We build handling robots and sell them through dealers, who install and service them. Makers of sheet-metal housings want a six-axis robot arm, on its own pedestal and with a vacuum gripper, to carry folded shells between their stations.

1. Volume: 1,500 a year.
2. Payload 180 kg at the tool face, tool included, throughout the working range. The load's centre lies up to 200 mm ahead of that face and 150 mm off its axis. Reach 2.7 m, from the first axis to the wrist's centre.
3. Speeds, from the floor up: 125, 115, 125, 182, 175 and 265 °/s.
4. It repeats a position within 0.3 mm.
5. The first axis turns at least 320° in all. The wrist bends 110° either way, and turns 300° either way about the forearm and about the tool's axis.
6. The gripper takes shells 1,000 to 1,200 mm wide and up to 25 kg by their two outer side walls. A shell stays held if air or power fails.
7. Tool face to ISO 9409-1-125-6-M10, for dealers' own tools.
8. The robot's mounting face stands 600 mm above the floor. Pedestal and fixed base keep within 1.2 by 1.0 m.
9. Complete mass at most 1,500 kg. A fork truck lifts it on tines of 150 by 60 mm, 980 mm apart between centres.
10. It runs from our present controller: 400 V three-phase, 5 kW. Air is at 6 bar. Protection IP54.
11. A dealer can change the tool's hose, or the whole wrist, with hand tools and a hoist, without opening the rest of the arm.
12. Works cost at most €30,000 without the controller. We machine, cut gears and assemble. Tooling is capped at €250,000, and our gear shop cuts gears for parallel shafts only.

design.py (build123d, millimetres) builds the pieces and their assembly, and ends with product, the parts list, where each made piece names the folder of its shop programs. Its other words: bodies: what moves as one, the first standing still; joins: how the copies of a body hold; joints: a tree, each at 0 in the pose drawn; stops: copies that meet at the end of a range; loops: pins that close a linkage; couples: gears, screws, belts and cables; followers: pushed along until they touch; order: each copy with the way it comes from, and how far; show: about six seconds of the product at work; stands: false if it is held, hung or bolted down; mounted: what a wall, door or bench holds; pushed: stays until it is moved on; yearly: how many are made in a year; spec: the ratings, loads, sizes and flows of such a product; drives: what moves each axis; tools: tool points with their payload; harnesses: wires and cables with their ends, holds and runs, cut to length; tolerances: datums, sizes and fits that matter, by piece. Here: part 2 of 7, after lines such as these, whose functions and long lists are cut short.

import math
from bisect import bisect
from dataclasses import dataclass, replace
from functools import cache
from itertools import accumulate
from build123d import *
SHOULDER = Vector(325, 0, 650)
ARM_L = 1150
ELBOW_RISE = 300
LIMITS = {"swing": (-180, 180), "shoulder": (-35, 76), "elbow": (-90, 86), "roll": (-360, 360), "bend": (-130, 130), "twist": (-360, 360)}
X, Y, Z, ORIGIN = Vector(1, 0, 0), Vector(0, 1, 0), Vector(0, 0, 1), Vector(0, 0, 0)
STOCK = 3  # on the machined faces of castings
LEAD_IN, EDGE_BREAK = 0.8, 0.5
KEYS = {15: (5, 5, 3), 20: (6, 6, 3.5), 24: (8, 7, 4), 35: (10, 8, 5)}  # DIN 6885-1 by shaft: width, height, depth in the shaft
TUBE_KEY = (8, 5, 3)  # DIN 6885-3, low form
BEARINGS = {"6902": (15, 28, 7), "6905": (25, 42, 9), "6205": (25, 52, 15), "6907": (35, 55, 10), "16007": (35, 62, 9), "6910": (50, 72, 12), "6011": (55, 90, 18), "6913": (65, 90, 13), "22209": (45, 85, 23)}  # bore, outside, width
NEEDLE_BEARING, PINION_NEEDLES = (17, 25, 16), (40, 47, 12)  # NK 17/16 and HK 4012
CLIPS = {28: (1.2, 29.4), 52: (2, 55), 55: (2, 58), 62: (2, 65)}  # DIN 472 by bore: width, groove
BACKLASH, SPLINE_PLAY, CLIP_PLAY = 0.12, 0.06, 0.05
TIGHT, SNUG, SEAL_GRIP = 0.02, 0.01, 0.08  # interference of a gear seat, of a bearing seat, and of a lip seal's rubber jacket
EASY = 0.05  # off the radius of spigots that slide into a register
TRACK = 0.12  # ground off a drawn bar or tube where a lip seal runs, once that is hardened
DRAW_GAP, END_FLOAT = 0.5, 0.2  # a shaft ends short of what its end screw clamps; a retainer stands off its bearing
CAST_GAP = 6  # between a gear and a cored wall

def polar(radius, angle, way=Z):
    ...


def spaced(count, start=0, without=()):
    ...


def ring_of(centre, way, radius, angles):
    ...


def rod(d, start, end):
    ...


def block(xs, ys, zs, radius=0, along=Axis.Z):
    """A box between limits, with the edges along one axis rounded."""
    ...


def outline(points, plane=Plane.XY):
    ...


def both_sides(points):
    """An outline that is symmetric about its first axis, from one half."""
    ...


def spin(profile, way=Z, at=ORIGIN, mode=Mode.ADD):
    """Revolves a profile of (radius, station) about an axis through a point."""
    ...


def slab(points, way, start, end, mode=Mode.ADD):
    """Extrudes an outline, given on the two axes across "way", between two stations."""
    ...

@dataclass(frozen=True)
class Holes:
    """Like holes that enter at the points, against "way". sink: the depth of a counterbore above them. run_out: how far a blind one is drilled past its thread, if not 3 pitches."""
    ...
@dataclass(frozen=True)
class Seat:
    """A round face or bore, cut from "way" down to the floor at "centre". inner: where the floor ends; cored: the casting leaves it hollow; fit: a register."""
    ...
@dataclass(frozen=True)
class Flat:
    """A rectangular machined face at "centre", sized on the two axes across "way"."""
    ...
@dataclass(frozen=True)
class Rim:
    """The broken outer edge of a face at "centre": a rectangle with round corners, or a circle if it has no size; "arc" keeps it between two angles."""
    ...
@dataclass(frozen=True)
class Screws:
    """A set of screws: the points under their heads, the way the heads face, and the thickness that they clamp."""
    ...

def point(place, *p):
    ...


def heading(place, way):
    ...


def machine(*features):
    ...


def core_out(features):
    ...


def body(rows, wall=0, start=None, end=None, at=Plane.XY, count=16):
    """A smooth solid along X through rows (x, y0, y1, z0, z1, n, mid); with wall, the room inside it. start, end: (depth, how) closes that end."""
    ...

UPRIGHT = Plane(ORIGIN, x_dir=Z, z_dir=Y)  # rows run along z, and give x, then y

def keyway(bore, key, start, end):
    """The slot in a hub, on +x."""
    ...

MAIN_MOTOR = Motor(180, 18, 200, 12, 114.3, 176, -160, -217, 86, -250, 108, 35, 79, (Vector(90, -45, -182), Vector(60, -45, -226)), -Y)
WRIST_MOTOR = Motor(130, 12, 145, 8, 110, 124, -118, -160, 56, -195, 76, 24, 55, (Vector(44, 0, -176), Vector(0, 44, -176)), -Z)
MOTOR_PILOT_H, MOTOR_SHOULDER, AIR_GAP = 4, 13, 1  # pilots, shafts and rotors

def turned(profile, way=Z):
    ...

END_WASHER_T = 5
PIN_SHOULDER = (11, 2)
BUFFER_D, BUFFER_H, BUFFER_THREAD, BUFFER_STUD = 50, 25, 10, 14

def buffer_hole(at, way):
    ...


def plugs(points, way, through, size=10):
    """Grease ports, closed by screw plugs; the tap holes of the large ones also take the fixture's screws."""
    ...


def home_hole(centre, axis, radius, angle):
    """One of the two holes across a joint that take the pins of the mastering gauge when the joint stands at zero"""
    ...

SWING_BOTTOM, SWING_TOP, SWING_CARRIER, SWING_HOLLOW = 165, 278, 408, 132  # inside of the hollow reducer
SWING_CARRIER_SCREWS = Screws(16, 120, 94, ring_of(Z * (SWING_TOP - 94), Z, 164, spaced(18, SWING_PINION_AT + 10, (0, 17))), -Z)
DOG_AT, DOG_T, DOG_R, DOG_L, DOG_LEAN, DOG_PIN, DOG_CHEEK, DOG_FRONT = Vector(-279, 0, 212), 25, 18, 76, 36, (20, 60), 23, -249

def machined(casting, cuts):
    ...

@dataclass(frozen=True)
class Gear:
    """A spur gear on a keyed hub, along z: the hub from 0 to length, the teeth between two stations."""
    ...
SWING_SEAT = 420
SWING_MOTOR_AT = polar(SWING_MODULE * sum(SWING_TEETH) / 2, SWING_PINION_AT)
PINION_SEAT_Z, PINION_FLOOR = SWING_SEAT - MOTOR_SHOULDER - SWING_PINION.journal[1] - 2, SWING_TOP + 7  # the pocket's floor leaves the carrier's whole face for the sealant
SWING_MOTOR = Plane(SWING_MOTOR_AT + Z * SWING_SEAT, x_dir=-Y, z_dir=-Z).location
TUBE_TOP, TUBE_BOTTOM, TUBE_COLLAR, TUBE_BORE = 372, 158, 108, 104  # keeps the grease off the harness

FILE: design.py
# ================================================================ turret and axis 2
NECK_R, NECK_Z, DECK_Z, GEAR_ROOM = 226, 272, (310, 344), (143, 320)  # the room for the centre gear
WALL_Y, TURRET_WALL = 101, 13
TURRET_ROWS = [(-238, 104, 144, 290, 420, (2.6, 6), 370), (-212, 120, 178, 285, 458, (2.8, 6), 375), (-165, 152, 216, 280, 514, (3, 6), 385), (-110, 178, 243, 280, 584, (3, 6), 392), (-55, 186, 258, 280, 660, (3, 6), 400),
               (80, 116, 262, 280, 772, (3.2, 6), 430), (215, 0, 232, 285, 826, (3.8, 5), 470), (325, 0, 196, 295, 832, (4, 4.5), 500), (395, 20, 166, 310, 790, (3.6, 4), 500), (432, 50, 138, 340, 700, (3, 3.4), 490)]
RING_R, RING_FACE, COLLAR_R, POCKET_R = 186, 44, 171, 160
CHIN_X, CHIN_Y, CHIN_Z, CHIN_R, CHIN_BLEND, CHIN_EDGES = (262, 468), (48, 146), 312, 80, 170, (12, 44)  # the ring sweeps down into the balancer's boss
BOSS_ROWS = [(-121, 326, 458, 289, 421, 2), (-104, 313, 458, 286, 426, 2), (-70, 307, 458, 283, 430, 2.1), (-10, 307, 458, 280, 436, 2.2), (26, 309, 459, 276, 446, 2.25), (50, 313, 460, 273, 460, 2.3), (72, 318, 460, 272, 464, 2.3)]
CROSSWISE = Plane(ORIGIN, x_dir=Y, z_dir=X)  # rows run along y, and give z, then x
SHOULDER_CASE, SHOULDER_CASE_Y, SHOULDER_CARRIER, SHOULDER_CARRIER_Y, SHOULDER_MOTOR_Y = 344, (-45, 38), 300, 50, 82  # reducer
SHOULDER_RATIO = 201
SHOULDER_CARRIER_SCREWS = Screws(12, 50, SHOULDER_MOTOR_Y - SHOULDER_CARRIER_Y, ring_of(Y * SHOULDER_MOTOR_Y, Y, 134, spaced(24, 7.5)), Y)
SHOULDER_MOTOR = Plane(Y * SHOULDER_MOTOR_Y, x_dir=-Z, z_dir=-Y).location
INPUT_HUB, INPUT_STEM, INPUT_L, INPUT_SEAL = 55, 32, 108, (55, 80, 8)  # input gear and its seal
BALANCER_FOOT, BALANCER_Y, BALANCER_HEAD, BOSS_Y, BOSS_R = Vector(355, 0, 392), -158, Vector(40, 0, 735), -118, 66
PIN_D, PIN_IN, PIN_COLLAR = 45, 56, 55
PIN_OUT = BOSS_Y - BALANCER_Y + BEARINGS["22209"][2] / 2
PIN_WASHER = (13, 54, 6)
FORK_X, FORK_Y, FORK_Z, FORK_FOOT, FORK_PAD, FORK_PAD_R = 178, 280, 345, (116, 58, 28), (120, 62), 12
FORK_BOLTS = Screws(16, 55, FORK_FOOT[2], tuple(Vector(x, -FORK_FOOT[2], 0) for x in (-36, 36)), -Y, "ISO4017")
FORK_PLACES = [Pos(x, side * FORK_Y, FORK_Z) * Rot(0, 0, 90 + 90 * side) for side in (-1, 1) for x in (FORK_X, -FORK_X)]
RIM_Z, SHEET_T, SHEET_R, COVER_T = FORK_Z + FORK_PAD[1] / 2, 5, 5, 3
GUARD_Y = -214
GUARD_SCREWS = Screws(8, 20, SHEET_T, tuple(Vector(x, GUARD_Y + 26, RIM_Z + SHEET_T) for x in (75, 130, 185)), Z)
POST_X = 68
POST_SCREWS = Screws(6, 14, SHEET_T, tuple(Vector(POST_X + 22, y, DECK_Z[1] + SHEET_T) for y in (-22, 22)), Z)
# The load sets the shoulder's rear limit, and its buffer there only catches an overrun, at REAR_STOP.
# The other buffers stand 2 degrees beyond the limits. All stall the drives: 14 MPa at rated torque, 35 at peak, and 200 MPa in the arm's lug.
# From full speed the controller and the brakes stop an axis, and the buffer takes what is left, up to 0.5 kJ
STOP_R, STOP_ANGLE, STOP_HALF, STOP_Y, OVERRUN, REAR_STOP = 214, 175, 22, 73, 2, -62
STOP_HAUNCH, STOP_FOOT, STOP_FOOT_Y = 10, (160, 80), (-22, 36)  # the lug stands on a foot that spreads along the arm's ring: its radius and half width there
SWING_LUG = [(NECK_R - 16, 42), (246, 42, 12), (260, 15, 8), (DOG_T / 2 - DOG_AT.X + 2, 15, 4)]  # half the plan of the lug on the neck's front, which strikes the dog
CABLE_WAY = Axis((125, 250, 468), (0.3, 1, 0.15))  # motor 2's leads pass through the hump, behind the sweep of the arm's lug
CORE_WINDOW, CORE_WINDOW_D = Vector(-50, 50, 478), 80  # in the hump's inner wall, which carries the arm's pull: a broad web stands between it and the cable way


def stop_place(angle, sense):
    """A buffer's seat on the turret, just beyond where the arm's lug stands at that shoulder angle."""
    way = polar(1, STOP_ANGLE - angle - 90 * sense, Y)
    return Plane(SHOULDER + polar(STOP_R, STOP_ANGLE - angle, Y) + Y * STOP_Y + way * (STOP_HALF + BUFFER_H), x_dir=Y, z_dir=-way)


SHOULDER_STOPS = [stop_place(REAR_STOP, -1), stop_place(LIMITS["shoulder"][1] + OVERRUN, 1)]


def pin_screw(face):
    return Screws(12, 130, PIN_WASHER[2] + PIN_OUT + PIN_IN, (face - Y * (PIN_WASHER[2] + PIN_OUT),), -Y)


def pin_seat(face, boss_r):
    return [Seat(face, -Y, 2 * boss_r + 4, STOCK), Seat(face + Y * (PIN_IN + 1), -Y, PIN_D, PIN_IN + 1, cored=True, fit=True), replace(pin_screw(face), grip=PIN_WASHER[2] + PIN_OUT + PIN_IN + 1).tapped()]


def motor_seat(motor, place, screws, **thread):
    """The pilot bore and tapped holes for a motor at that place."""
    way = -heading(place, Z)
    return [Seat(place.position - way * (MOTOR_PILOT_H + 2), way, motor.pilot, MOTOR_PILOT_H + 2, INPUT_SEAL[1] - 2 * STOCK, cored=True, fit=True), replace(screws.moved(place).tapped(), **thread)]


def fork_seat(place, way):
    return [Flat(place.position, way, (130, 76)), Rim(place.position, way, FORK_PAD_R, FORK_PAD), FORK_BOLTS.moved(place).tapped()]


def seal_seat(place, wall):
    way = -heading(place, Z)
    return Seat(place.position - way * (wall + STOCK), way, INPUT_SEAL[1], wall + STOCK - MOTOR_PILOT_H - 2, INPUT_SEAL[1], cored=True, fit=True)


MAIN_MOTOR_SCREWS = MAIN_MOTOR.screws(35)
LOWER_PIN = BALANCER_FOOT + Y * BOSS_Y
TURRET_PORTS = plugs([polar(118, a) + Z * DECK_Z[1] for a in (-110, -40)], Z, DECK_Z[1] - GEAR_ROOM[1])
SHOULDER_OUTLET = plugs([SHOULDER + Vector(0, SHOULDER_MOTOR_Y, 112)], Y, SHOULDER_MOTOR_Y - SHOULDER_CARRIER_Y)  # of reducer 2, beside its motor
TURRET_PINS = [Holes(tuple(Vector(x, side * 256, RIM_Z) for x in (FORK_X, -FORK_X) for side in (1, -1)), Z, 8, 62),
               Holes(tuple(Vector(x, y, DECK_Z[1]) for x, y in ((255, -135), (278, -50), (232, -72), (-246, -146))), Z, 8, DECK_Z[1] - DECK_Z[0])]  # holes for the fixture
TURRET_PAD = Holes(tuple(Vector(x, 268, z) for x in (-68, 24) for z in (452, 507)), Y, 8, 56, thread=True)  # takes a user's bracket
WEB_EYES, WEB_EYE_Y = [Vector(p.X, 0, p.Z) for p in TURRET_PAD.points[2:]], (146, 182)  # two bossed holes let the fixture's screws through the web to the pad
CREST_X, CREST_Y, CREST_TOP = (244, 378), 130, 886  # the block over the shoulder, which takes a user's dog
CREST_HOLES = Holes(tuple(Vector(x, CREST_Y, CREST_TOP - 24) for x in (CREST_X[0] + 20, CREST_X[1] - 20)), Y, 8, 16, thread=True, blind=True)
TURRET_CUTS = {
    "under": [Seat(Z * NECK_Z, -Z, 2 * NECK_R + 4, STOCK, SWING_CARRIER - 2 * STOCK), Seat(Z * SWING_TOP, -Z, SWING_CARRIER, SWING_TOP - NECK_Z, 2 * GEAR_ROOM[0], cored=True, fit=True), SWING_CARRIER_SCREWS.tapped(),
              Rim(Z * NECK_Z, -Z, NECK_R, arc=(20, 340))],
    "top": [Flat(SWING_MOTOR.position, Z, (194, 194), inner=(60, 60)), *motor_seat(MAIN_MOTOR, SWING_MOTOR, MAIN_MOTOR_SCREWS), Seat(Z * (TUBE_TOP - 12), Z, TUBE_COLLAR + 2, STOCK, TUBE_BORE - 2 * STOCK),
            Seat(Z * GEAR_ROOM[1], Z, TUBE_BORE, TUBE_TOP - 12 - GEAR_ROOM[1], TUBE_BORE, cored=True, fit=True),
            Seat(SWING_MOTOR_AT + Z * PINION_SEAT_Z, Z, BEARINGS["6910"][1] - SNUG, 18, BEARINGS["6910"][1], cored=True, fit=True), GUARD_SCREWS.tapped(), POST_SCREWS.tapped()],
    "right": [Seat(SHOULDER + Y * RING_FACE, -Y, 2 * COLLAR_R + 4, STOCK, SHOULDER_CARRIER - 2 * STOCK), Seat(SHOULDER + Y * SHOULDER_CARRIER_Y, -Y, SHOULDER_CARRIER, SHOULDER_CARRIER_Y - RING_FACE, 70, cored=True, fit=True),
              Rim(SHOULDER + Y * RING_FACE, -Y, COLLAR_R, arc=(-45, 235)), *pin_seat(LOWER_PIN, BOSS_R + STOCK), *(f for place in FORK_PLACES[:2] for f in fork_seat(place, -Y))],
    "left": [Seat(SHOULDER + Y * SHOULDER_MOTOR_Y, Y, 296, STOCK, 100), *motor_seat(MAIN_MOTOR, Pos(SHOULDER) * SHOULDER_MOTOR, MAIN_MOTOR_SCREWS), seal_seat(Pos(SHOULDER) * SHOULDER_MOTOR, SHOULDER_MOTOR_Y - SHOULDER_CARRIER_Y),
             SHOULDER_CARRIER_SCREWS.moved(Pos(SHOULDER)).clear(), *(f for place in FORK_PLACES[2:] for f in fork_seat(place, Y))],
    "fixture": [*TURRET_PINS, TURRET_PAD],
    "jig": [TURRET_PORTS, SHOULDER_OUTLET, CREST_HOLES, *(buffer_hole(p.origin, p.z_dir) for p in SHOULDER_STOPS), home_hole(Z * 296, Z, NECK_R, 90), home_hole(SHOULDER + Y * 70, Y, RING_R, 0)],
}


def turret_chin(wall=0):
    """The shoulder's ring and the web under it; with wall, the room inside them."""
    (x0, x1), low = (CHIN_X[0] + wall, CHIN_X[1] - wall), CHIN_Z + wall
    with BuildPart(mode=Mode.PRIVATE) as chin:
        with BuildSketch(Plane.XZ.offset(wall - CHIN_Y[1])) as side:
            with Locations((SHOULDER.X, SHOULDER.Z)):
                Circle(RING_R - wall)
            with Locations((x0, low)):
                Rectangle(x1 - x0, SHOULDER.Z - low - 60, align=Align.MIN)
            for x, level, radius in ((x1, -1, CHIN_BLEND), (x0, -1, 20), (x1, 0, CHIN_R - wall), (x0, 0, 50)):
                fillet(side.vertices().filter_by_position(Axis.X, x - 0.1, x + 0.1).sort_by(Axis.Y)[level], radius)
        extrude(amount=CHIN_Y[1] - CHIN_Y[0] - 2 * wall)
        for level, radius in zip((0, -1), CHIN_EDGES):
            fillet(chin.faces().sort_by(Axis.Y)[level].edges(), max(radius - wall, 5))
    return chin.part


@cache
def turret_casting():
    deck = [(-262, 110, 30), (-262, -150, 30), (-215, -232, 20), (215, -232, 20), (300, -100, 20), (345, -100), (345, 130), (200, 215, 20), (-200, 215, 20)]
    room = (body(TURRET_ROWS[1:-1], TURRET_WALL) & block((-200, 380), (WALL_Y + TURRET_WALL, 400), (DECK_Z[1] + 2, 900))).fuse(turret_chin(TURRET_WALL + 2))
    with BuildPart() as turret:
        add(body(TURRET_ROWS, count=22) & block((-300, 600), (WALL_Y, 400), (DECK_Z[0] + 2, 900)))
        add([turret_chin(), rod(2 * COLLAR_R, SHOULDER + Y * (RING_FACE - STOCK), SHOULDER + Y * WALL_Y)])
        slab(deck, Z, *DECK_Z)
        spin([(0, NECK_Z - STOCK), (NECK_R, NECK_Z - STOCK), (NECK_R, DECK_Z[0] + 5), (0, DECK_Z[0] + 5)])
        add(block((-200, 200), (-230, GUARD_Y + 42), (DECK_Z[0] + 5, RIM_Z), 8))
        add([block((p.position.X - FORK_PAD[0] / 2, p.position.X + FORK_PAD[0] / 2), (math.copysign(150, p.position.Y), math.copysign(FORK_Y + STOCK, p.position.Y)), (RIM_Z - FORK_PAD[1], RIM_Z), FORK_PAD_R, Axis.Y) for p in FORK_PLACES])
        # boss of the balancer's lower pin, and its rib back to the deck
        add(body(BOSS_ROWS, at=CROSSWISE))
        slab([(170, DECK_Z[1] - 5), (BALANCER_FOOT.X, DECK_Z[1] - 5), (BALANCER_FOOT.X, 430), (290, 410)], Y, -96, -78)
        slab([(CREST_X[0], 815), (CREST_X[1], 815), (CREST_X[1], CREST_TOP, 8), (CREST_X[0], CREST_TOP)], Y, WALL_Y + 1, CREST_Y)
        slab(both_sides(SWING_LUG), Z, NECK_Z + 1, DECK_Z[0] + 5)
        add(room.cut(rod(2 * POCKET_R + 2 * TURRET_WALL, SHOULDER, SHOULDER + Y * 400), *(block((x - 65, x + 65), (y, 300), (300, FORK_Z + 34)) for x, y in ((FORK_X, 215), (-FORK_X, 100)))), mode=Mode.SUBTRACT)
        add([rod(30, p - Y * TURRET_PAD.depth, p) for p in TURRET_PAD.points])
        add([rod(36, *(p + Y * y for y in WEB_EYE_Y)) for p in WEB_EYES])
        add([rod(16, *(p + Y * y for y in WEB_EYE_Y)) for p in WEB_EYES], mode=Mode.SUBTRACT)
        # seat of motor 1 and the boss of the guide tube
        add([rod(136, SWING_MOTOR_AT + Z * DECK_Z[0], SWING_MOTOR.position), Pos(SWING_MOTOR_AT) * block((-92, 92), (-92, 92), (SWING_SEAT - 30, SWING_SEAT + STOCK), 18), rod(TUBE_BORE + 16, Z * 330, Z * (TUBE_TOP - 12 + STOCK))])
        spin([(0, SHOULDER_MOTOR_Y + STOCK), (POCKET_R - 3, SHOULDER_MOTOR_Y + STOCK, 6), (POCKET_R + 3, 300), (0, 300)], Y, SHOULDER, Mode.SUBTRACT)
        spin([(0, 260), (GEAR_ROOM[0], 260), (GEAR_ROOM[0], GEAR_ROOM[1], 5), (0, GEAR_ROOM[1])], mode=Mode.SUBTRACT)
        add([rod(74, SWING_MOTOR_AT + Z * PINION_FLOOR, SWING_MOTOR_AT + Z * PINION_SEAT_Z), rod(78, SWING_MOTOR_AT + Z * (PINION_SEAT_Z + 18), SWING_MOTOR.position), rod(76, CABLE_WAY.position - CABLE_WAY.direction * 180, CABLE_WAY.position + CABLE_WAY.direction * 50), rod(CORE_WINDOW_D, CORE_WINDOW, CORE_WINDOW + Y * 160),
             body([(-22, *BOSS_ROWS[3][1:]), *BOSS_ROWS[4:]], 20, at=CROSSWISE, count=8)], mode=Mode.SUBTRACT)
        add(Pos(BALANCER_FOOT) * Rot(0, 46, 0) * block((30, 130), (8, 92), (-19, 19), 18, Axis.X), mode=Mode.SUBTRACT)  # core opening under the boss
        # the arm's stop lug runs round the back of the ring, between the seats of its two buffers
        add([p.location * block((-23, 36), (-46, 26) if p.y_dir.dot(p.origin - SHOULDER) > 0 else (-26, 46), (-38, 0), 5, Axis.X) for p in SHOULDER_STOPS])
        core_out([f for cuts in TURRET_CUTS.values() for f in cuts])
    return turret.part


def make_turret(): return machined(turret_casting(), TURRET_CUTS)


FORK_FRAME, FORK_FRAME_Z, FORK_WALL, FORK_T, FORK_WEB = (-330, -95), (63, 178), 17, 58, 26
FORK_CUTS = {"foot": [Flat(ORIGIN, Y, (130, 72)), replace(FORK_BOLTS.clear(), points=tuple(p + Y * FORK_FOOT[2] for p in FORK_BOLTS.points), way=Y)]}


@cache
def fork_bracket_casting():
    (y0, y1), (z0, z1), eye = FORK_FRAME, FORK_FRAME_Z, sum(FORK_FRAME) / 2 - 20
    with BuildPart() as bracket:
        add(block((-FORK_FOOT[0] / 2, FORK_FOOT[0] / 2), (-FORK_FOOT[2], STOCK), (-FORK_FOOT[1] / 2, FORK_FOOT[1] / 2), 20, Axis.Y))
        slab([(-10, -26), (-10, 26), (y1 + 15, 40, 20), (y1 - 2, z0 + 8), (y0 + 25, z0 + 8), (-195, -34, 40), (-100, -38, 60)], X, -FORK_WEB / 2, FORK_WEB / 2)
        slab([(eye - 72, z1 - 8), (eye + 72, z1 - 8), (eye, z1 + 135, 44)], X, -FORK_WEB / 2, FORK_WEB / 2)
        frame = block((-FORK_T / 2, FORK_T / 2), FORK_FRAME, FORK_FRAME_Z, 14, Axis.X).cut(block((-FORK_T, FORK_T), (y0 + FORK_WALL, y1 - FORK_WALL), (z0 + FORK_WALL, z1 - FORK_WALL), 10, Axis.X))
        add(frame.fillet(4, frame.edges().filter_by(Plane.YZ).filter_by(lambda e: abs(abs(e.center().X) - FORK_T / 2) < 0.01)))
        slab([(eye - 40, z1 + 1, 5), (eye + 40, z1 + 1, 5), (eye, z1 + 82, 22)], X, -FORK_T, FORK_T, Mode.SUBTRACT)
        add(rod(40, (-FORK_T, -112, 4), (FORK_T, -112, 4)), mode=Mode.SUBTRACT)
    return bracket.part


def make_fork_bracket(): return machined(fork_bracket_casting(), FORK_CUTS)


# ================================================================ lower arm
ARM_ROWS = [(-181, -181, 181, -105, 32, 5), (70, -174, 174, -105, 32, 5), (200, -152, 152, -101, 36, 4.5), (400, -139, 145, -90, 40, 4), (700, -128, 137, -76, 43, 4), (930, -124, 128, -70, 44, 4),
            (1060, -139, 139, -74, 44, 4), (ARM_L + 150, -150, 150, -76, 44, 4)]
ARM_ROOM = [(185, -140, 140, -89, 25, 4.2), (400, -128, 134, -79, 29, 4), (700, -117, 126, -65, 32, 4), (930, -113, 117, -59, 33, 4), (1040, -118, 118, -58, 30, 4)]  # the cored room
ARM_FACE, ARM_TOP_FACE, ARM_TOP_R, ARM_BOSS_R = 38, 50, 153, 46
ARM_NOSE, ARM_NOSE_Y = [(140, 136, 8), (206, 76, 10), (160, 32, 8)], (-76, -4)  # the small lug on its front edge
ELBOW_CASE, ELBOW_CASE_Y, ELBOW_CARRIER, ELBOW_CARRIER_Y, ELBOW_MOTOR_Y = 324, (56, 135), 250, 44, 162  # reducer
ELBOW_RATIO = 185
SHOULDER_CASE_SCREWS = Screws(12, 60, 38, ring_of(Y * (SHOULDER_CASE_Y[0] - 38), Y, 157.5, spaced(30, 0, (0, 15))), -Y)
ELBOW_GROUPS = (30, 150, 270)
ELBOW_CARRIER_SCREWS = Screws(12, 100, 78, tuple(p for a in ELBOW_GROUPS for r, steps in ((103, (-21, -7, 7, 21)), (80, (-9, 9))) for p in ring_of(Y * (ELBOW_CARRIER_Y - 78), Y, r, [a + s for s in steps])), -Y)
UPPER_PIN = BALANCER_HEAD + Y * BOSS_Y
ARM_COVER_D, ARM_COVER_Y, ARM_COVER_Z, ARM_HOLE = 132, 41, 735, 96
ARM_COVER_SCREWS = Screws(5, 12, COVER_T, ring_of((0, ARM_COVER_Y + COVER_T, ARM_COVER_Z), Y, 58, spaced(3, 90)), Y)
GUIDE_X, GUIDE_Y, GUIDE_Z, GUIDE_FOOT = -93, -214, (250, 848), -78
GUIDE_SCREWS = Screws(8, 20, SHEET_T, tuple(Vector(GUIDE_X - 25, GUIDE_FOOT - SHEET_T, z) for z in (620, 810)), -Y)
ELBOW_STOP, ELBOW_BACKSTOP = Vector(150, -8, 928), Vector(-126, 21, 960)  # the pads that the elbow's two buffers meet
ARM_PORTS = plugs([(x, -105, 0) for x in (-110, 110)], -Y, 18)
ELBOW_END_PORT = plugs([(-20, -47, ARM_L - 15)], -Y, 26)

ARM_CUTS = {
    "inner": [Seat(Y * ARM_FACE, Y, 2 * RING_R + 4, STOCK, SHOULDER_CASE - 2 * STOCK), Seat(Y * SHOULDER_CASE_Y[0], Y, SHOULDER_CASE, ARM_FACE - SHOULDER_CASE_Y[0], 276, cored=True, fit=True),
              Seat(Vector(0, ARM_TOP_FACE, ARM_L), Y, 2 * ARM_TOP_R + 4, STOCK, ELBOW_CARRIER - 2 * STOCK), Seat(Vector(0, ELBOW_CARRIER_Y, ARM_L), Y, ELBOW_CARRIER, ARM_TOP_FACE - ELBOW_CARRIER_Y, 122, cored=True, fit=True),
              Seat(Vector(0, ARM_COVER_Y, ARM_COVER_Z), Y, ARM_COVER_D + 2, 5, ARM_HOLE), ARM_COVER_SCREWS.tapped(),
              Rim(Y * ARM_FACE, Y, RING_R, arc=(STOP_ANGLE - 335, STOP_ANGLE - 25)), Rim(Vector(0, ARM_TOP_FACE, ARM_L), Y, ARM_TOP_R)],
    "outer": [SHOULDER_CASE_SCREWS.clear(sink=24), ELBOW_CARRIER_SCREWS.moved(Pos(0, 0, ARM_L)).clear(sink=10), *pin_seat(UPPER_PIN, ARM_BOSS_R), Rim(UPPER_PIN, -Y, ARM_BOSS_R), GUIDE_SCREWS.tapped()],
    "jig": [ARM_PORTS, ELBOW_END_PORT],
    "home": [home_hole(Y * 20, Y, RING_R, 0), home_hole(Vector(0, 36, ARM_L), Y, ARM_TOP_R, 180)],
}


@cache
def lower_arm_casting():
    top = Z * ARM_L
    with BuildPart() as arm:
        add(body(ARM_ROWS, start=(181, "barrel"), end=(150, "barrel"), at=UPRIGHT, count=56))
        spin([(0, -48), (RING_R - 12, -48), (RING_R, -22, 20), (RING_R, ARM_FACE + STOCK), (0, ARM_FACE + STOCK)], Y)
        spin([(0, -10), (ARM_TOP_R - 12, -10), (ARM_TOP_R, 14, 20), (ARM_TOP_R, ARM_TOP_FACE + STOCK), (0, ARM_TOP_FACE + STOCK)], Y, top)
        add(rod(44, ELBOW_BACKSTOP, ELBOW_BACKSTOP + X * 70))
        add(body(ARM_ROOM, at=UPRIGHT, count=12).cut(rod(2 * RING_R + 4, -Y * 200, Y * 200), rod(298, top - Y * 200, top + Y * 200), rod(156, (0, 22, ARM_COVER_Z), (0, 60, ARM_COVER_Z))), mode=Mode.SUBTRACT)
        spin([(0, BOSS_Y - STOCK), (ARM_BOSS_R, BOSS_Y - STOCK), (ARM_BOSS_R, -92, 18), (66, -70), (66, -66), (38, -52, 10), (22, -18, 6), (0, -18)], Y, BALANCER_HEAD)
        spin([(0, 30), (ARM_COVER_D / 2 + 12, 30), (ARM_COVER_D / 2 + 6, ARM_COVER_Y + 5), (0, ARM_COVER_Y + 5)], Y, Z * ARM_COVER_Z)
        add([rod(20, p + Y * SHEET_T, p + Y * 40) for p in GUIDE_SCREWS.points])
        add(rod(46, ELBOW_STOP - X * 30, ELBOW_STOP))
        lug = Rot(0, -STOP_ANGLE, 0)
        (low, high), root = STOP_FOOT_Y, STOP_HALF + STOP_HAUNCH
        foot = Solid.extrude(outline(both_sides([STOP_FOOT, (STOP_R + STOP_HALF, root + 4, 6)]), Plane.XZ.offset(-high)), Y * (low - high))
        haunch = Solid.extrude(outline(both_sides([(high, root), (high + STOP_HAUNCH, STOP_HALF)]), Plane.YZ.offset(STOP_R - STOP_HALF)), X * 2 * STOP_HALF)
        add([lug * foot, lug * haunch, lug * block((STOP_R - STOP_HALF, STOP_R + STOP_HALF), (10, STOP_Y + STOP_HALF), (-STOP_HALF, STOP_HALF), 6, Axis.Z)])
        nose = Solid.extrude(outline(ARM_NOSE, Plane.XZ.offset(-ARM_NOSE_Y[1])), Y * (ARM_NOSE_Y[0] - ARM_NOSE_Y[1]))
        add(nose.fillet(6, nose.edges().filter_by(Plane.XZ)))
        # dished outer face of the elbow end, with a pocket for each group of screws
        spin([(0, -42), (60, -46, 150), (128, -80), (0, -80)], Y, top, Mode.SUBTRACT)
        for a in ELBOW_GROUPS:
            add(Pos(top) * Rot(0, -a, 0) * Solid.extrude(outline(both_sides([(66, 24, 12), (104, 60, 12), (121, 20, 40)]), Plane.XZ.offset(44)), -Y * 60), mode=Mode.SUBTRACT)
        add([rod(22, p, p + Y * 10) for p in ELBOW_END_PORT.points])
        lands = [Rot(0, -a, 0) * block((64, 160), (-50, 70), (-54, 54), 14, Axis.Y) & rod(232, -Y * 50, Y * 70) for a in ELBOW_GROUPS]
        add(Pos(top) * turned([(0, -24), (136, -30, 8), (136, 26, 8), (119, 36), (119, 60), (0, 60)], Y).cut(*lands), mode=Mode.SUBTRACT)
        spin([(0, -88), (128, -88, 20), (138, -30), (0, -30)], Y, mode=Mode.SUBTRACT)
        add(rod(ARM_HOLE, (0, 10, ARM_COVER_Z), (0, 60, ARM_COVER_Z)), mode=Mode.SUBTRACT)
        core_out([f for cuts in ARM_CUTS.values() for f in cuts])
    return arm.part


def make_lower_arm(): return machined(lower_arm_casting(), ARM_CUTS)


def make_arm_cover():
    with BuildPart() as cover:
        add(rod(ARM_COVER_D, (0, ARM_COVER_Y, ARM_COVER_Z), (0, ARM_COVER_Y + COVER_T, ARM_COVER_Z)))
        machine(ARM_COVER_SCREWS.clear())
    return cover.part


def reducer_case(outside, stations, bore, screws):
    """The pin housing of a cycloidal reducer on the y axis, with the shoulder between its two main bearings."""
    (a, b), r = stations, bore / 2
    with BuildPart() as case:
        spin([(r, a), (outside / 2 - EASY, a, -1), (outside / 2 - EASY, b, -1), (r, b), (r, b - 18), (r - 7, b - 18), (r - 7, a + 18), (r, a + 18)], Y)
        machine(screws.tapped())
    return case.part


def carrier_profile(stations, bore):
    (a, b), r = stations, bore / 2 - 0.05
    return [(r, a + 1), (r, a + 17.9), (r - 7.5, a + 17.9), (r - 7.5, b - 17.9), (r, b - 17.9), (r, b - 1)]


SHOULDER_END, SHOULDER_BUSH = 4, (20, -18)  # the case's end wall, open for the grease; radius and end of the bush that steadies the input gear


def make_shoulder_case():
    start, (r, end), bore = SHOULDER_CASE_Y[0], SHOULDER_BUSH, INPUT_STEM / 2 + 0.05
    with BuildPart() as case:
        add(reducer_case(SHOULDER_CASE, SHOULDER_CASE_Y, 286, SHOULDER_CASE_SCREWS))
        spin([(bore, start), (144, start), (144, start + SHOULDER_END), (r, start + SHOULDER_END), (r, end), (bore, end)], Y)
        machine(Holes(ring_of(Y * (start + SHOULDER_END), Y, 88, spaced(6)), Y, 70, SHOULDER_END))
    return case.part


def make_shoulder_carrier():
    start, end, hub_end, bore = SHOULDER_CASE_Y[0] + SHOULDER_END + 1, SHOULDER_CASE_Y[1], SHOULDER_MOTOR_Y - MAIN_MOTOR.shaft_l - 6, SHOULDER_BUSH[0] + 1
    with BuildPart() as carrier:
        spin([(bore, start), (142.95, start), *carrier_profile(SHOULDER_CASE_Y, 286)[1:-1], (142.95, end + 1), (SHOULDER_CARRIER / 2 - EASY, end + 1), (SHOULDER_CARRIER / 2 - EASY, SHOULDER_CARRIER_Y, -1),
              (INPUT_HUB / 2 + 2, SHOULDER_CARRIER_Y), (INPUT_HUB / 2 + 2, hub_end), (bore, hub_end)], Y)
        machine(SHOULDER_CARRIER_SCREWS.tapped(), Holes((SHOULDER_OUTLET.points[0] - SHOULDER,), Y, 8, SHOULDER_MOTOR_Y - start))
    return carrier.part


def make_input_gear():
    """The reducer's sun pinion, on the motor's shaft; z = 0 at the shaft's shoulder."""
    shaft = MAIN_MOTOR.shaft_l - MOTOR_SHOULDER
    with BuildPart() as gear:
        spin([(MAIN_MOTOR.shaft / 2, 0, -0.5), (INPUT_HUB / 2, 0), (INPUT_HUB / 2, shaft + 4, -2), (INPUT_STEM / 2, shaft + 4), (INPUT_STEM / 2, INPUT_L - MOTOR_SHOULDER, -1), (4.5, INPUT_L - MOTOR_SHOULDER),
              (4.5, shaft + 1), (MAIN_MOTOR.shaft / 2, shaft + 1)])
        keyway(MAIN_MOTOR.shaft, KEYS[35], 0, shaft)
    return gear.part


# ================================================================ balancer (z from an eye's centre toward the other eye)
EYE_R, EYE_W, EYE_BLOCK, EYE_FACE, SPRING_FLANGE = 58, 72, (104, 90), 105, 12
EYE_SEAL = (PIN_COLLAR, 70, 8)
BARREL_D, BARREL_END, SHROUD_D, SHROUD_L, ROD_D, ROD_L, PISTON_D = 86, 602, 94, 330, 40, 328, 68  # rod and piston
SPRING_STROKE, BORE_END = 250, 295  # 16 more than the arm takes with its buffer crushed flat
EYE_SCREWS = Screws(8, 25, SPRING_FLANGE, tuple(Vector(x, y, EYE_FACE + SPRING_FLANGE) for x in (-42, 42) for y in (-35, 35)), Z)
CAP_T = 9
CAP_SCREWS = Screws(5, 14, 4, ring_of(-Y * (EYE_W / 2 + 4), Y, 50.5, spaced(6, 0)), -Y)
EYE_BEARING = BEARINGS["22209"]
GAS_VALVE = Z * (EYE_FACE + 50)  # the spring is pinned empty and then charged here, and vented here before it comes off
EYE_CUTS = {
    "outer": [Seat(-Y * EYE_W / 2, -Y, 2 * EYE_R + 2, STOCK, EYE_BEARING[1] - 2 * STOCK), Seat(Y * EYE_BEARING[2] / 2, -Y, EYE_BEARING[1] - TIGHT, (EYE_W + EYE_BEARING[2]) / 2, 62, cored=True, fit=True),
              Seat(Y * EYE_W / 2, -Y, EYE_SEAL[1], (EYE_W - EYE_BEARING[2]) / 2, EYE_SEAL[1], cored=True, fit=True), CAP_SCREWS.tapped()],
    "end": [Flat(Z * EYE_FACE, Z, (116, 102)), EYE_SCREWS.tapped()],
}


@cache
def balancer_eye_casting():
    with BuildPart() as eye:
        spin([(0, -EYE_W / 2 - STOCK), (EYE_R, -EYE_W / 2 - STOCK), (EYE_R, EYE_W / 2, 5), (0, EYE_W / 2)], Y)
        add(block((-40, 40), (-30, 30), (20, EYE_FACE - 20), 14))
        add(block((-EYE_BLOCK[0] / 2, EYE_BLOCK[0] / 2), (-EYE_BLOCK[1] / 2, EYE_BLOCK[1] / 2), (EYE_FACE - 26, EYE_FACE + STOCK), 6))
        spin([(0, 62), (18, 62, 8), (22, EYE_FACE + 5), (0, EYE_FACE + 5)], mode=Mode.SUBTRACT)
        core_out(EYE_CUTS["outer"])
    return eye.part


def make_balancer_eye(): return machined(balancer_eye_casting(), EYE_CUTS)


CAP_SPIGOT = (EYE_W - EYE_BEARING[2]) / 2
BALANCER_CAP_PROFILE = [(0, CAP_T), (EYE_R - 1, CAP_T, -1.5), (EYE_R - 1, 0), (EYE_BEARING[1] / 2 - 0.05, 0), (EYE_BEARING[1] / 2 - 0.05, -CAP_SPIGOT, -LEAD_IN), (37, -CAP_SPIGOT), (37, 0), (0, 0)]
ON_CAP = Plane(-Y * EYE_W / 2, x_dir=X, z_dir=-Y).location
BALANCER_CAP_HOLES = CAP_SCREWS.moved(ON_CAP.inverse()).clear(sink=CAP_T - 4)
CAP_PORT = plugs([Z * CAP_T], Z, CAP_T, 6)  # greases the eye's bearing


def make_balancer_cap():
    with BuildPart() as cap:
        spin(BALANCER_CAP_PROFILE)
        machine(BALANCER_CAP_HOLES, CAP_PORT)
    return cap.part


BALANCER_PIN_PROFILE = [(6.75, -PIN_IN), (PIN_D / 2 - 0.01, -PIN_IN, -1.5), (PIN_D / 2 - 0.01, 0), (PIN_COLLAR / 2, 0), (PIN_COLLAR / 2, PIN_OUT - EYE_BEARING[2], -1), ((PIN_D + TIGHT) / 2, PIN_OUT - EYE_BEARING[2]),
                        ((PIN_D + TIGHT) / 2, PIN_OUT - 0.5, -1), (6.75, PIN_OUT - 0.5)]


def make_balancer_pin(): return turned(BALANCER_PIN_PROFILE)


def spring_flange():
    add(block((-EYE_BLOCK[0] / 2, EYE_BLOCK[0] / 2), (-EYE_BLOCK[1] / 2, EYE_BLOCK[1] / 2), (EYE_FACE, EYE_FACE + SPRING_FLANGE), 6))
    machine(EYE_SCREWS.clear())


def make_balancer_barrel():
    start = EYE_FACE + SPRING_FLANGE
    with BuildPart() as barrel:
        spin([(0, start), (BARREL_D / 2, start), (BARREL_D / 2, BARREL_END, -2), (ROD_D / 2 + 0.05, BARREL_END), (ROD_D / 2 + 0.05, BARREL_END - 21), (PISTON_D / 2 + 0.05, BARREL_END - 21), (PISTON_D / 2 + 0.05, BORE_END), (0, BORE_END)])
        spin([(0, start + 20), (PISTON_D / 2, start + 20), (PISTON_D / 2, BORE_END - 10), (0, BORE_END - 10)], mode=Mode.SUBTRACT)
        add(rod(20, Z * (BORE_END - 20), Z * (BORE_END + 10)), mode=Mode.SUBTRACT)
        add(rod(16, GAS_VALVE - X * (PISTON_D / 2 + 2), GAS_VALVE - X * (BARREL_D / 2 + 12)))
        add(rod(5, GAS_VALVE, GAS_VALVE - X * (BARREL_D / 2 + 6)), mode=Mode.SUBTRACT)
        spring_flange()
    return barrel.part


def make_balancer_rod():
    """The rod with its piston and dust shroud."""
    start = EYE_FACE + SPRING_FLANGE
    with BuildPart() as plunger:
        spin([(0, start), (SHROUD_D / 2 - 2, start), (SHROUD_D / 2 - 2, start + 16), (SHROUD_D / 2, start + 16), (SHROUD_D / 2, start + SHROUD_L), (BARREL_D / 2 + 1, start + SHROUD_L), (BARREL_D / 2 + 1, start + 24),
              (ROD_D / 2, start + 24), (ROD_D / 2, start + ROD_L - 25), (PISTON_D / 2, start + ROD_L - 25), (PISTON_D / 2, start + ROD_L), (0, start + ROD_L)])
        spring_flange()
    return plunger.part


# ================================================================ elbow housing and the wrist's drive
ELBOW_R, PLATE_X, NOSE_X, NOSE_R = 180, (165, 200), 325, 124
PLATE_Y, PLATE_Z = (-133, 149), (172, 447)
ELBOW_CASE_SCREWS = Screws(12, 50, ELBOW_MOTOR_Y - ELBOW_CASE_Y[1], ring_of(Y * ELBOW_MOTOR_Y, Y, 146, spaced(20, 9)), Y)
ELBOW_MOTOR = Plane(Y * ELBOW_MOTOR_Y, x_dir=-X, z_dir=-Y).location * Rot(0, 0, -27)
ELBOW_MOTOR_THREAD = {"depth": 20, "run_out": 2.5}  # the drill's point stays in the wall of the reducer's grease room
WEB_ROWS = [(-168, 10, 90, 84, 138, 2.6), (-105, -10, 186, 68, 168, 3), (0, 40, 258, 62, 186, 3.5), (100, 95, 300, 58, 196, 3.5), (200, 140, 316, 44, 198, 3.5), (300, 178, 316, 40, 194, 3.5),
            (400, 184, 296, 44, 180, 3.2), (452, 196, 258, 70, 156, 2.8)]
GEARBOX_ROWS = [(PLATE_X[1] + 8, -128, 144, 177, 442, 7), (240, -125, 141, 178, 439, 5.4), (275, -122, 132, 178, 428, 3), (305, -120, 120, 180, 420, 2)]
GEARBOX_ROOM = [(PLATE_X[1] - 10, -113, 124, 196, 425, 4.4), (230, -113, 124, 196, 425, 4.2), (262, -110, 121, 196, 422, 3.6), (294, -84, 116, 206, 398, 2.6)]
AXIS_4 = Z * ELBOW_RISE
WRIST_MODULE = 2
WRIST_TEETH = {"roll": (25, 65), "bend": (41, 58), "twist": (38, 48)}  # pinion, wheel
WRIST_MOTOR_ANGLE = {"roll": 27, "bend": 130, "twist": 222}
WRIST_MOTOR_TURN = {"roll": 90, "bend": -90, "twist": 0}
WRIST_RATIO = {"roll": 43, "bend": 81, "twist": 63}
GEAR_PLANE = {"roll": (252, 274), "bend": (228, 248), "twist": (204, 224)}
WRIST_MOTORS = {k: Plane(AXIS_4 + X * PLATE_X[0] + polar(WRIST_MODULE * sum(t) / 2, WRIST_MOTOR_ANGLE[k], X), x_dir=Y, z_dir=X).location * Rot(0, 0, WRIST_MOTOR_TURN[k]) for k, t in WRIST_TEETH.items()}
WRIST_MOTOR_SCREWS = WRIST_MOTOR.screws(25)
PINION_X = PLATE_X[0] + MOTOR_SHOULDER
PINIONS = {k: Gear(WRIST_MODULE, WRIST_TEETH[k][0], (a - 1 - PINION_X, b + 1 - PINION_X), b + 1 - PINION_X, 38, WRIST_MOTOR.shaft, KEYS[24]) for k, (a, b) in GEAR_PLANE.items()}
# The roll pinion's nose runs in needles in the housing. They take 950 N of its 1120 at peak torque, of 14,000
NEEDLES_AT = WRIST_MOTORS["roll"].position + X * (GEAR_PLANE["roll"][1] + 3 - PLATE_X[0])
PINIONS["roll"] = replace(PINIONS["roll"], length=PINIONS["roll"].length + 2 + PINION_NEEDLES[2], nose=PINION_NEEDLES[0], sunk=(32, END_WASHER_T + 1))
# The bend shaft's bearing slides into a seat of its own in the roll wheel, clear of the keyway, and a circlip holds it
BEND_BEARING, BEND_BEARING_IN, ROLL_BEARING, ROLL_BEARING_X = BEARINGS["16007"], 5, BEARINGS["6011"], 300
BEND_BEARING_X, BEND_CLIP = GEAR_PLANE["roll"][0] + BEND_BEARING_IN, CLIPS[BEND_BEARING[1]]
# The twist shaft's bearing is shut in the motor plate by a retainer, and an end screw clamps its inner ring and the wheel to the shaft
TWIST_BEARING, SHAFT_WASHER = BEARINGS["6905"], (28, 5, 4)
TWIST_BEARING_X = PLATE_X[1] - TWIST_BEARING[2]
RETAINER_SCREWS = Screws(5, 12, COVER_T, ring_of(AXIS_4 + X * (PLATE_X[1] + COVER_T), X, 60, (90, 270)), X)
WHEEL_X = {"roll": GEAR_PLANE["roll"][0], "bend": GEAR_PLANE["bend"][0], "twist": TWIST_BEARING_X + DRAW_GAP}
WHEEL_FACE = {k: (a - WHEEL_X[k], b - WHEEL_X[k]) for k, (a, b) in GEAR_PLANE.items()}
WHEELS = {"roll": Gear(WRIST_MODULE, WRIST_TEETH["roll"][1], WHEEL_FACE["roll"], ROLL_BEARING_X - WHEEL_X["roll"], 70, 55 - TIGHT, TUBE_KEY,
                       recess=(BEND_BEARING[1] + SNUG, BEND_BEARING_IN + BEND_BEARING[2]), groove=(BEND_CLIP[1], BEND_BEARING_IN - BEND_CLIP[0] - 2 * CLIP_PLAY, BEND_BEARING_IN)),
          "bend": Gear(WRIST_MODULE, WRIST_TEETH["bend"][1], WHEEL_FACE["bend"], BEND_BEARING_X - WHEEL_X["bend"], 46, 35 - TIGHT, TUBE_KEY),
          "twist": Gear(WRIST_MODULE, WRIST_TEETH["twist"][1], WHEEL_FACE["twist"], WHEEL_FACE["twist"][1], 31, 15, KEYS[15], journal=(TWIST_BEARING[0] + SNUG, TWIST_BEARING[2] - DRAW_GAP))}
PLATE_SCREWS = Screws(10, 35, 14, tuple(Vector(PLATE_X[1] - 14, y, z) for y, z in ((-122, 309), (10, 436), (80, 436), (137, 412), (137, 262), (120, 204), (22, 202))), -X)
PLATE_DOWEL, PLATE_DOWELS = (8, 24), (Vector(PLATE_X[1], -99, 434), Vector(PLATE_X[1], 133, 226))  # a round and a diamond pin set the gears' centre distances
HOUSING_DOWEL_HOLES = Holes(PLATE_DOWELS, -X, PLATE_DOWEL[0], PLATE_DOWEL[1] / 2 + 3, blind=True, reamed=True)
DOWEL_SINK = PIN_SHOULDER[1] + 0.2  # room for the diamond pin's shoulder; the holes are blind on both sides: the pins are shut in, and the grease with them
PLATE_DOWEL_HOLES = replace(HOUSING_DOWEL_HOLES, points=tuple(p - X * DOWEL_SINK for p in PLATE_DOWELS), way=X, depth=PLATE_DOWEL[1] / 2 + 1, sink=DOWEL_SINK, sink_d=PIN_SHOULDER[0] + 1)
ROOT_T, ROOT_R, ROOT_PILOT = 20, 118, 150
ROOT_SCREWS = Screws(10, 35, ROOT_T, ring_of(X * (NOSE_X + ROOT_T), X, 106, [a + s for a in (0, 90, 180, 270) for s in (-28, -14, 0, 14, 28)]), X)
RAIL_PAD_Z, RAIL_Z = 448, (478, 532)
RAIL_FOOT_SCREWS = Screws(8, 20, SHEET_T, tuple(Vector(262, y, RAIL_PAD_Z + SHEET_T) for y in (-24, 24)), Z)
BRACKET_PAD = Vector(-70, 108, 184)
BRACKET_SCREWS = Screws(8, 20, SHEET_T, tuple(BRACKET_PAD + Vector(x, 0, SHEET_T) for x in (-14, 20)), Z)
CHEEK_SCREWS = Screws(6, 14, SHEET_T, tuple(Vector(PLATE_X[1] - 16, PLATE_Y[0] - SHEET_T, z) for z in (256, 282)), -Y)
ELBOW_BUFFERS = [Plane(point(Rot(0, -angle, 0), pad - Z * ARM_L) + Z * BUFFER_H, z_dir=-Z) for angle, pad in ((LIMITS["elbow"][1] + OVERRUN, ELBOW_STOP), (LIMITS["elbow"][0] - OVERRUN, ELBOW_BACKSTOP))]
HORN_TOP, HORN_W, HORN_Y = 183, 90, (-6, 60, 102)  # the horn that carries the rear buffer: 240 MPa at the drive's peak; the motor plate passes over it
USER_PORTS = (Vector(215, 200, 195), Vector(205, 200, 92))
ELBOW_PORTS = plugs([(250, -132, 215), (240, -132, 405)], -Y, 60)
ELBOW_OUTLET = plugs([point(ELBOW_MOTOR, -112, 0, 0)], Y, ELBOW_MOTOR_Y - ELBOW_CASE_Y[1])  # of reducer 3, beside its motor
NOSE_PORTS = plugs(ring_of(AXIS_4 + X * (NOSE_X - 7), X, 60, (90, 210, 330)), X, 28)  # take the fixture's screws and are plugged
WEB_BOSS = Vector(209, 48, 83)
ELBOW_VENTS = [plugs([WEB_BOSS, (255, 54, 130), (215, 60, 40)], -Y, 28), plugs([(255, 197, 130), (215, 192, 40)], Y, 18)]  # likewise
PLATE_FACE = Flat(Vector(PLATE_X[1], 0, 326), -X, (2 * PLATE_Y[1] + 4, 278), inner=(190, 170), radius=32)
ELBOW_CUTS = {
    "right": [Seat(Y * ELBOW_CASE_Y[0], -Y, 2 * ELBOW_R + 2, STOCK, ELBOW_CASE - 2 * STOCK), Seat(Y * ELBOW_CASE_Y[1], -Y, ELBOW_CASE, ELBOW_CASE_Y[1] - ELBOW_CASE_Y[0], 70, cored=True, fit=True)],
    "left": [Seat(Y * ELBOW_MOTOR_Y, Y, 316, STOCK, 100), *motor_seat(MAIN_MOTOR, ELBOW_MOTOR, MAIN_MOTOR_SCREWS, **ELBOW_MOTOR_THREAD), seal_seat(ELBOW_MOTOR, ELBOW_MOTOR_Y - ELBOW_CASE_Y[1]), ELBOW_CASE_SCREWS.clear()],
    "rear": [PLATE_FACE, Seat(NEEDLES_AT, -X, PINION_NEEDLES[1] + 18, STOCK, PINION_NEEDLES[1] - 2 * STOCK), Seat(NEEDLES_AT + X * (PINION_NEEDLES[2] + 2), -X, PINION_NEEDLES[1] - 2 * TIGHT, PINION_NEEDLES[2] + 2, cored=True, fit=True),
             PLATE_SCREWS.tapped(), HOUSING_DOWEL_HOLES],
    "front": [Seat(AXIS_4 + X * NOSE_X, X, 2 * NOSE_R + 4, STOCK, ROOT_PILOT - 2 * STOCK), Seat(AXIS_4 + X * (NOSE_X - 7), X, ROOT_PILOT, 7, 80, cored=True, fit=True),
              Seat(AXIS_4 + X * ROLL_BEARING_X, X, ROLL_BEARING[1] - SNUG, ROLL_BEARING[2], 78, cored=True, fit=True), ROOT_SCREWS.moved(Pos(AXIS_4)).tapped(), NOSE_PORTS],
    "fixture": ELBOW_VENTS,
    "jig": [RAIL_FOOT_SCREWS.tapped(), BRACKET_SCREWS.tapped(), *(buffer_hole(seat.origin, -Z) for seat in ELBOW_BUFFERS), ELBOW_PORTS, ELBOW_OUTLET, home_hole(Y * 78, Y, ELBOW_R - 1, 180)],
}


def plate_outline():
    """On the left its lower edge is raised, so that it passes over the elbow's ring as it goes in with the twist shaft."""
    return [(PLATE_Y[0], PLATE_Z[0], 16), (-8, PLATE_Z[0], 6), (8, PLATE_Z[0] + 16, 6), (PLATE_Y[1], PLATE_Z[0] + 16, 34), (PLATE_Y[1], PLATE_Z[1], 30), (PLATE_Y[0], PLATE_Z[1], 16)]


@cache
def elbow_housing_casting():
    gearbox, (front, rear) = body(GEARBOX_ROWS, count=8), (seat.origin for seat in ELBOW_BUFFERS)
    pockets = [rod(WRIST_MODULE * (WRIST_TEETH[k][0] + 2) + 2 * CAST_GAP, place.position, place.position + X * (GEAR_PLANE[k][1] + 1 + END_WASHER_T + CAST_GAP - PLATE_X[0])) for k, place in WRIST_MOTORS.items() if k != "roll"]
    with BuildPart() as housing:
        add(body(WEB_ROWS, at=UPRIGHT))
        spin([(0, ELBOW_CASE_Y[0] - STOCK), (ELBOW_R - 2, ELBOW_CASE_Y[0] - STOCK), (ELBOW_R, ELBOW_MOTOR_Y + 16, 10), (0, ELBOW_MOTOR_Y + 16)], Y)
        add(body(WEB_ROWS[1:-1], 11, at=UPRIGHT, count=12).cut(rod(2 * ELBOW_R - 6, ORIGIN, Y * 300), block((88, 400), (0, PLATE_Y[1] + 16), (PLATE_Z[0] - 16, 500)), block((0, 400), (0, 300), (270, 500))), mode=Mode.SUBTRACT)
        add(gearbox)
        slab(plate_outline(), X, PLATE_X[1] - STOCK, PLATE_X[1] + 18)
        spin([(0, 286), (NOSE_R - 6, 286), (NOSE_R, 296, 6), (NOSE_R, NOSE_X + STOCK), (0, NOSE_X + STOCK)], X, AXIS_4)
        add([rod(28, p - Z * 50, p - Z * SHEET_T) for p in RAIL_FOOT_SCREWS.points])
        add([block((BRACKET_PAD.X - 30, BRACKET_PAD.X + 36), (BRACKET_PAD.Y - 20, BRACKET_PAD.Y + 20), (140, BRACKET_PAD.Z), 10), rod(BUFFER_D + 6, front, front + Z * 36)])
        slab([(HORN_Y[0], rear.Z), (HORN_Y[2] - 4, rear.Z), (HORN_Y[2] - 4, HORN_TOP), (HORN_Y[0] + 18, HORN_TOP, 4), (HORN_Y[0], HORN_TOP - 18, 4)], X, rear.X - 30, rear.X - 30 + HORN_W)
        slab([(rear.X - 32, rear.Z - 4, 12), (rear.X - 32, HORN_TOP - 1, 6), (rear.X - 28 + HORN_W, HORN_TOP - 1, 6), (-100, 120), (-165, 40)], Y, *HORN_Y[1:])
        add([rod(30, p, p + Y * 50) for p in ELBOW_PORTS.points])
        add(Pos(AXIS_4) * Rot(22, 0, 0) * Solid.extrude(outline([(PLATE_X[1] + 12, 100), (298, 100), (298, NOSE_R - 2), (270, 146, 30), (PLATE_X[1] + 12, 154)], Plane.XZ.offset(-6)), -Y * 12))  # rib over the gearbox
        add([rod(58, WEB_BOSS, WEB_BOSS + Y * 16), *(rod(56, p - Y * 16, p) for p in USER_PORTS)])
        add(body(GEARBOX_ROOM, count=8), mode=Mode.SUBTRACT)
        add([*(rod(22, p + X * 11, p + X * 50) for p in PLATE_SCREWS.points), rod(PINION_NEEDLES[1] + 14, NEEDLES_AT - X * STOCK, NEEDLES_AT + X * 22)])
        stock = replace(PLATE_FACE, centre=PLATE_FACE.centre + X * 2, size=tuple(side - 1 for side in PLATE_FACE.size), depth=STOCK + 2).solids()
        add([block((100, PLATE_X[1] + 1), (PLATE_Y[0] - 4, PLATE_Y[1] + 4), (PLATE_Z[0] - 4, 500)).cut(*stock), rod(78, AXIS_4 + X * 280, AXIS_4 + X * 330), *pockets, *(rod(34, p - Y * 30, p) for p in USER_PORTS)], mode=Mode.SUBTRACT)
        spin([(0, ELBOW_MOTOR_Y + STOCK), (163, ELBOW_MOTOR_Y + STOCK, 4), (167, 260), (0, 260)], Y, mode=Mode.SUBTRACT)
        core_out([f for cuts in ELBOW_CUTS.values() for f in cuts])
    return housing.part


def make_elbow_housing(): return machined(elbow_housing_casting(), ELBOW_CUTS)
def make_elbow_case(): return reducer_case(ELBOW_CASE, ELBOW_CASE_Y, 262, ELBOW_CASE_SCREWS)


def make_elbow_carrier():
    start, hub_end = ELBOW_CASE_Y[0], ELBOW_MOTOR_Y - MAIN_MOTOR.shaft_l - 6
    with BuildPart() as carrier:
        spin([(INPUT_STEM / 2 + 1, ELBOW_CARRIER_Y), (ELBOW_CARRIER / 2 - EASY, ELBOW_CARRIER_Y, -1), (ELBOW_CARRIER / 2 - EASY, start + 1), *carrier_profile(ELBOW_CASE_Y, 262),
              (INPUT_HUB / 2 + 2, ELBOW_CASE_Y[1] - 1), (INPUT_HUB / 2 + 2, hub_end), (INPUT_STEM / 2 + 1, hub_end)], Y)
        machine(ELBOW_CARRIER_SCREWS.tapped())
    return carrier.part


def make_blanking_cap():
    """Two ribs grip the cored hole."""
    return turned([(0, 8), (24, 8, 3), (24, 0), (16.5, 0), (16.5, -2), (17.8, -2), (16.5, -6), (17.8, -6), (16, -12), (13, -12), (13, 2), (0, 2)])


PLATE_CUTS = {
    "front": [Flat(Vector(PLATE_X[1], sum(PLATE_Y) / 2, sum(PLATE_Z) / 2), X, (PLATE_Y[1] - PLATE_Y[0] + 10, PLATE_Z[1] - PLATE_Z[0] + 10)),
              Seat(AXIS_4 + X * (TWIST_BEARING_X - END_FLOAT), X, TWIST_BEARING[1] + SNUG, TWIST_BEARING[2] + END_FLOAT, fit=True),
              Seat(AXIS_4 + X * (TWIST_BEARING_X - SHAFT_WASHER[2] - 1), X, 36, SHAFT_WASHER[2] + 1 - END_FLOAT), PLATE_DOWEL_HOLES, RETAINER_SCREWS.tapped()],
    "rear": [Flat(Vector(PLATE_X[0], sum(PLATE_Y) / 2, sum(PLATE_Z) / 2), -X, (PLATE_Y[1] - PLATE_Y[0] + 10, PLATE_Z[1] - PLATE_Z[0] + 10)), PLATE_SCREWS.clear(sink=PLATE_X[1] - 14 - PLATE_X[0]),
             *(f for place in WRIST_MOTORS.values() for f in (Seat(place.position + X * 6, -X, WRIST_MOTOR.pilot, 6, 92, cored=True, fit=True), WRIST_MOTOR_SCREWS.moved(place).tapped()))],
    "jig": [CHEEK_SCREWS.tapped()],
}


@cache
def motor_plate_casting():
    with BuildPart() as plate:
        slab(plate_outline(), X, PLATE_X[0] - STOCK, PLATE_X[1] + STOCK)
        add([rod(92, place.position - X * 10, place.position + X * 40) for place in WRIST_MOTORS.values()], mode=Mode.SUBTRACT)
        core_out(PLATE_CUTS["rear"])
    return plate.part


def make_bearing_retainer():
    reach, face = RETAINER_SCREWS.points[0].Z - ELBOW_RISE + 8, (PLATE_X[1], PLATE_X[1] + COVER_T)
    with BuildPart() as retainer:
        slab([(y, ELBOW_RISE + z, radius) for y, z, radius in ((-36, 0, 30), (-9, reach, 6), (9, reach, 6), (36, 0, 30), (9, -reach, 6), (-9, -reach, 6))], X, *face)
        add(rod(37, AXIS_4 + X * face[0], AXIS_4 + X * face[1]), mode=Mode.SUBTRACT)
        machine(RETAINER_SCREWS.clear())
    return retainer.part


def make_motor_plate(): return machined(motor_plate_casting(), PLATE_CUTS)
def make_roll_pinion(): return PINIONS["roll"].part()
def make_bend_pinion(): return PINIONS["bend"].part()

def make_twist_pinion(): return PINIONS["twist"].part()
def make_roll_wheel(): return WHEELS["roll"].part()
def make_bend_wheel(): return WHEELS["bend"].part()
def make_twist_wheel(): return WHEELS["twist"].part()


# ================================================================ forearm (x from the elbow axis) and axis 4
DRUM_X, DRUM_SEAM, FORE_DRUM_R, ROLL_PILOT, ROLL_FLANGE_T, ROLL_FACE = (850, 964), 866, 98, 166, 14, 1003
ROLL_BACK = 878  # reducer 4 fills the drum from here
WAIST_PAD_X, WAIST_PAD_Y = (462, 486), 89
WAIST_TAPER = (446, 496)  # the bore narrows ahead of the tube's outer step, so that the wall is thickest there
ROOT_FACE, ROOT_SEAL, ROOT_SEAL_X = ROLL_BEARING_X + ROLL_BEARING[2] + END_FLOAT, (60 - TRACK, 80, 8), 321  # the root retains the roll shaft's bearing and carries its seal
ROLL_CASE_SCREWS = Screws(8, 30, ROLL_FLANGE_T, ring_of(X * (DRUM_X[1] + ROLL_FLANGE_T), X, 90, spaced(16, 11.25)), X)
RAIL_POST_X, RAIL_POST_Z = 885, 106
